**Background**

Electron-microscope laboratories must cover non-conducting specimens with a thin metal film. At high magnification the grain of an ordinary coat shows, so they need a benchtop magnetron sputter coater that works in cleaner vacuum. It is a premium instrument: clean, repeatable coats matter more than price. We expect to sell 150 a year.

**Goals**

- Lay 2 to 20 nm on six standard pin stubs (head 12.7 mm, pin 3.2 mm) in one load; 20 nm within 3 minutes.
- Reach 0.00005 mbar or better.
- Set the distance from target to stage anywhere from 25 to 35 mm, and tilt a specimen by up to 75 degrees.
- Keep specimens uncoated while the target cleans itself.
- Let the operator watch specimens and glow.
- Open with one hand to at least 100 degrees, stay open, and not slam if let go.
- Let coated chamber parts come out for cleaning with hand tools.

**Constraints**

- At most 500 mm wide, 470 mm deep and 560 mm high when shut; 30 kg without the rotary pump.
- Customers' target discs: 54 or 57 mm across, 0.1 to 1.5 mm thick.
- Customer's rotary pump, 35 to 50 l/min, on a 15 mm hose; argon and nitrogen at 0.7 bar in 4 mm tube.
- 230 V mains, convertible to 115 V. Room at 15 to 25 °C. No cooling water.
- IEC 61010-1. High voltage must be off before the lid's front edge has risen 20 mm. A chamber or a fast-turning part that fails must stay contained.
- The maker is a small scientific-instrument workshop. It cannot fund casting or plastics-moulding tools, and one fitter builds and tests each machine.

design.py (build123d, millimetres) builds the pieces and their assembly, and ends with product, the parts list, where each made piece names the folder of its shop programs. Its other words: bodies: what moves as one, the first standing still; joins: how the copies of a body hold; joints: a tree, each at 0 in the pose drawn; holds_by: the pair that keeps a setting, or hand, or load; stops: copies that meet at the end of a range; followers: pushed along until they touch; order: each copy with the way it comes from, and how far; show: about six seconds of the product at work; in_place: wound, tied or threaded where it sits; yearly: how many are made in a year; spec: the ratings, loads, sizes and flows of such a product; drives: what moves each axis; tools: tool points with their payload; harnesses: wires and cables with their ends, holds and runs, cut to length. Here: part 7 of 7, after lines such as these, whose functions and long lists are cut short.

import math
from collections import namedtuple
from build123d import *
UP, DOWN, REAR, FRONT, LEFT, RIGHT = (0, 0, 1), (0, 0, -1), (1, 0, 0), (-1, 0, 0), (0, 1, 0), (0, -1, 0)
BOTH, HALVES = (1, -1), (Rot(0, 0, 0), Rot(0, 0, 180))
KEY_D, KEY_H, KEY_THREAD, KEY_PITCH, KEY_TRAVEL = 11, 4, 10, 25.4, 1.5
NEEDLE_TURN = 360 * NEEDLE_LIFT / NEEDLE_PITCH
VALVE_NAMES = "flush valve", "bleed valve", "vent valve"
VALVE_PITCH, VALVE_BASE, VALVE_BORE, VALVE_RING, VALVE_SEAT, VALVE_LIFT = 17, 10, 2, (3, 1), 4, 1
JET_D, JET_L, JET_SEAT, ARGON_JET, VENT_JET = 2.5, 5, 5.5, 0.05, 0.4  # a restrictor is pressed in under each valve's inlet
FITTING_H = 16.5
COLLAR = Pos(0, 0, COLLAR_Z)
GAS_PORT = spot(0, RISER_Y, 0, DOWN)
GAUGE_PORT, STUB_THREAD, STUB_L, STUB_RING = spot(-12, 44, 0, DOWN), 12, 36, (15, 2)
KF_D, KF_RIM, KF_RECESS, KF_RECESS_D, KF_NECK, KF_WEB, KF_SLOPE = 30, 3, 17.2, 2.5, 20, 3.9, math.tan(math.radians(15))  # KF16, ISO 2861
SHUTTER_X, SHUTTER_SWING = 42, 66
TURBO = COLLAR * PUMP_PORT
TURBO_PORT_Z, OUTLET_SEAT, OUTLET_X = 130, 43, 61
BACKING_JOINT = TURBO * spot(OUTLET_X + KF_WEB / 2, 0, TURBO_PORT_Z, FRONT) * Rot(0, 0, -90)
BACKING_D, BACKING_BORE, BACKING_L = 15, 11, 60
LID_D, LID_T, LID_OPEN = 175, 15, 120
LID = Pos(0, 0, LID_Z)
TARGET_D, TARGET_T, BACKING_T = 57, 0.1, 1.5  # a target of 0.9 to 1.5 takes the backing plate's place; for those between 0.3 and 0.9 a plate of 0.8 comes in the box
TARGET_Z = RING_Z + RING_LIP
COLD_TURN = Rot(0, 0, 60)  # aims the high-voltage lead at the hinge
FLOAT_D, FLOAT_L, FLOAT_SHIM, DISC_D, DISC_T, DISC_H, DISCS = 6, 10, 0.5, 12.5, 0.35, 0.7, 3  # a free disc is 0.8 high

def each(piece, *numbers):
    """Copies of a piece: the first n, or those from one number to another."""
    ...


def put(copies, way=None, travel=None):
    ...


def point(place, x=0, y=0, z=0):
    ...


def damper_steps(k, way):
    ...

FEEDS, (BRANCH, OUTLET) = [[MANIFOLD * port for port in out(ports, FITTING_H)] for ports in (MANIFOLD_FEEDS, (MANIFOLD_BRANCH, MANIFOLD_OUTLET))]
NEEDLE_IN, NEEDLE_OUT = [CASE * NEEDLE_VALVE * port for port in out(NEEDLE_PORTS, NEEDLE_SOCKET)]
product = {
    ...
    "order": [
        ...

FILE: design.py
        {"group": "head", "steps": [
            put("Lid-1"), put("Head seal-2", DOWN, 20), put("Lower insulator-1", DOWN, 30),
            {"group": "magnetron", "steps": [
                put("Cathode-1"), put("Yoke-1", DOWN, 30), put(["Ring magnet-1", "Centre magnet-1"], DOWN, 30), put("Magnet spacer-1", DOWN, 30), put(each("Yoke screw", 2), DOWN, 30)]},
            put("Head seal-1", DOWN, 20), put("@magnetron", DOWN, 40), put("Upper insulator-1", UP, 20),
            {"group": "cold plate", "steps": [put("Cold plate-1"), *[put(f"Cathode pin-{k}", point(COLD_TURN, 0, j), 20) for k, j in enumerate(BOTH, 1)]]},
            put("@cold plate", UP, 20), put(each("Cathode screw", 4), UP, 30),
            *[put(f"{name}-1", point(COLD_TURN, 1), 80) for name in ("Ring terminal", "Terminal screw")],
            put("Tie anchor-5", UP, 30), put("Clip screw-3", UP, 30), put(each("Toothed washer", 15, 17), UP, 30), put(each("Earth lug", 12, 14), UP, 30), put(each("Bond screw", 3), UP, 30),
            put("Isolating pad-1", UP, 20), put(["Thermistor-1", "Cathode cut-out-1"], UP, 20), put("Cooler frame-1", UP, 20), put("Cooler-1", UP, 20), put("Heat sink-1", UP, 20),
            *[put(each("Sink disc spring", 4 * k + 1, 4 * k + 4), UP, 70) for k in range(DISCS)], put(each("Sink screw", 4), UP, 70),
            put(["Thermal cut-out-1", "Cooler cut-out-1"], UP, 40), put(each("Terminal screw", 2, 3), UP, 40),
            {"group": "head fan", "steps": [
                put("Fan bracket-1"), put(each("Head fan nut", 4), REAR, 20), put(each("Hood nut", 2), UP, 70), put(["Fan frame-1", "Fan rotor-1"], FRONT, 80), put(each("Fan screw", 4), FRONT, 80)]},
            put("@head fan", UP, 70), put(each("Bracket screw", 2), UP, 80), put("Fan duct-1", UP, 70), put(each("Duct screw", 2), UP, 60), put("Air dam-1", UP, 70),
            put(each("Hood keeper", 2), UP, 80), put(each("Keeper screw", 4), UP, 80),
            {"group": "hinge", "steps": [put("Hinge block-1"), put("Striker pin-1", RIGHT, 20), *damper_steps(1, LEFT), *damper_steps(2, RIGHT)]},
            put("@hinge", UP, 80), put(each("Spring shim", 2), UP, 80), *[put(each("Disc spring", 2 * k + 1, 2 * k + 2), UP, 80) for k in range(DISCS)], put(each("Block screw", 2), UP, 80),
            put(["HV clip-1", "Lead clip-1"], UP, 80), put(each("Clip screw", 2), UP, 80),
            put("Backing plate-1", DOWN, 20), put("Target-1", DOWN, 20), put("Retaining ring-1", DOWN, 20), put("Dark space shield-1", DOWN, 40), put(each("Shield screw", 4), DOWN, 50)]},
        put("@head", UP, 120), put("Pivot washer-1", LEFT, 120), put("Pivot screw-1", LEFT, 120), put("Pivot washer-2", RIGHT, 300), put("Pivot screw-2", RIGHT, 300),
        put("Pivot plate screw-1", LEFT, 120), put("Pivot plate screw-2", RIGHT, 300), put(each("Damper screw", 2), UP, 80),
        {"put": ["Lid switch-1", "Switch lever-1"], "path": [[0, 3, 0], [6, 0, 0], [0, 27, 0], [150, 0, 0]]}, put(each("Switch screw", 2), RIGHT, 300),
        {"put": each("Switch nut", 2), "path": [[0, 20, 0], [160, 0, 0]]},
        put(["HV clip-2", "Lead clip-2"], REAR, 220), put(each("Clip nut", 2), REAR, 220),
        *[{"put": [copy], "path": [[0, 0, 30], [40, 0, 0], [0, 0, 200], [100, 0, 0]]} for copy in (*each("Earth lug", 9, 10), "Toothed washer-11", "Earth nut-11")],
        put("Pillar cover-1", REAR, 220), put(each("Cover screw", 6), REAR, 150),
        {"put": ["Hood-1"], "path": [[-32, 0, 0], [0, 0, 80]]}, {"put": each("Hood screw", 2), "path": [[0, 0, -10], [-100, 0, 0]]},
        put("Top cover-1", REAR, 400), put("Toothed washer-18", REAR, 50), put("Bond screw-4", REAR, 50),
        {"group": "bottom cover", "steps": [put("Bottom cover-1"), put(each("Foot nut", 2), UP, 80)]}, put("@bottom cover", REAR, 400),
        put(each("Rear trim", 2), REAR, 50), put(each("Trim screw", 4), REAR, 60),
        *[put([f"Foot-{k}", f"Foot washer-{k}"], DOWN, 30) for k in range(1, 5)], put(each("Foot screw", 4), DOWN, 30),
    ],
    "show": [
        {"move": {"lid": LID_OPEN}, "seconds": 1.3},
        {"move": {"stage tilt": 45, "stage height": 8}, "seconds": 0.6},
        {"move": {"stage tilt": 0, "stage height": 0, "shutter": SHUTTER_SWING}, "seconds": 1.1},
        {"move": {"lid": 0}, "seconds": 1.2},
        {"move": {"start key": KEY_TRAVEL, "bleed valve": VALVE_LIFT}, "seconds": 0.2},
        {"move": {"start key": 0, "shutter": 0, "stage": 66, "turbo": 1440, "head fan": 720, "case fan": 720}, "seconds": 1.1, "steady": True},
        {"move": {"stage": 186, "turbo": 4320, "head fan": 2160, "case fan": 2160}, "seconds": 2, "steady": True},
    ],
    # Vacuum: 1 bar presses the lid on with 2.1 kN, which is 0.7 MPa on the gaskets; the glass has 1.4 MPa of hoop stress.
    # The gap round the baffle passes about 200 l/s and the port 300, which leaves 40 of the pump's 60 l/s at the stage: 0.007 mbar takes 17 sccm of argon.
    # Gas, from 1.7 bar absolute: an argon restrictor passes 30 sccm, so a flush holds 0.7 mbar on the rotary pump alone and 0.013 on the turbo.
    # The needle valve ahead of the other sets 12 to 24 sccm (0.005 to 0.01 mbar) over two turns. The vent's lets the 3.3 l rise by 13 mbar/s at most.
    # Heat: 150 mA at 450 V are 68 W. The cooler lifts 25 W, and in 4 minutes the rest warms the head (310 J/K) by 33 K.
    # The thermistor holds the next run back until it has cooled, and the cathode's cut-out opens at 70 C, under the magnets' 80.
    # The heat sink sheds these 25 W and the cooler's own 40 into 2 l/s or more, and stays under 70 C in a room at 25. If the air fails, its two cut-outs stop plasma and cooler at 80.
    "spec": {
        "size": [422.5, 452, 509], "grams": 27000,
        "volts": 230, "watts": 400, "mbar": 1e-5, "range_c": [15, 60], "rpm": 90000,  # the watts are without the rotary pump; the range runs from the room to the cathode
        "mates": [["Turbo envelope-1", "ISO-K63 flange", point(TURBO), LEFT], ["Turbo outlet-1", "KF16 flange", point(TURBO, OUTLET_X, 0, TURBO_PORT_Z), REAR],
                  ["Backing tube-1", "KF16 flange", point(TURBO, OUTLET_X + KF_WEB, 0, TURBO_PORT_Z), FRONT], ["Gauge stub-1", "KF16 flange", point(COLLAR * GAUGE_PORT, z=STUB_L), DOWN],
                  ["Retaining ring-1", f"gun seat {TARGET_D}", point(LID, z=TARGET_Z + TARGET_T), DOWN]],
        "vacuum": [f"{name}-1" for name in ("Collar", "Glass cylinder", "Lid", "Port blank", "Gauge stub", "Backing tube", "Cathode", "Lower insulator", "Dark space shield", "Retaining ring",
                                            "Baffle", "Stage", "Shutter blade")],
        "meets": ["argon plasma"], "hot": {"Target-1": 250},  # an estimate for the loose foil's track after 4 minutes at 150 mA; the cathode behind it reaches 60
        "flows": [{"of": "argon", "in": point(COLLAR * GAS_PORT, z=FITTING_H - 2), "out": point(BACKING_JOINT, z=-BACKING_L), "bore": 2},
                  {"of": "argon", "bar": 0.7, "in": point(NEEDLE_IN, z=-2), "out": point(NEEDLE_OUT, z=-2), "open": {"argon bleed": NEEDLE_TURN}, "shut": {"argon bleed": -NEEDLE_TURN}},
                  *[{"of": gas, "bar": 0.7, "in": point(feed, z=-2), "out": point(OUTLET, z=-2), "open": {name: VALVE_LIFT}, "shut": {name: 0}, "bore": orifice}
                    for gas, name, feed, orifice in zip(("argon", "argon", "nitrogen"), VALVE_NAMES, FEEDS, (ARGON_JET, ARGON_JET, VENT_JET))]],
    },
}
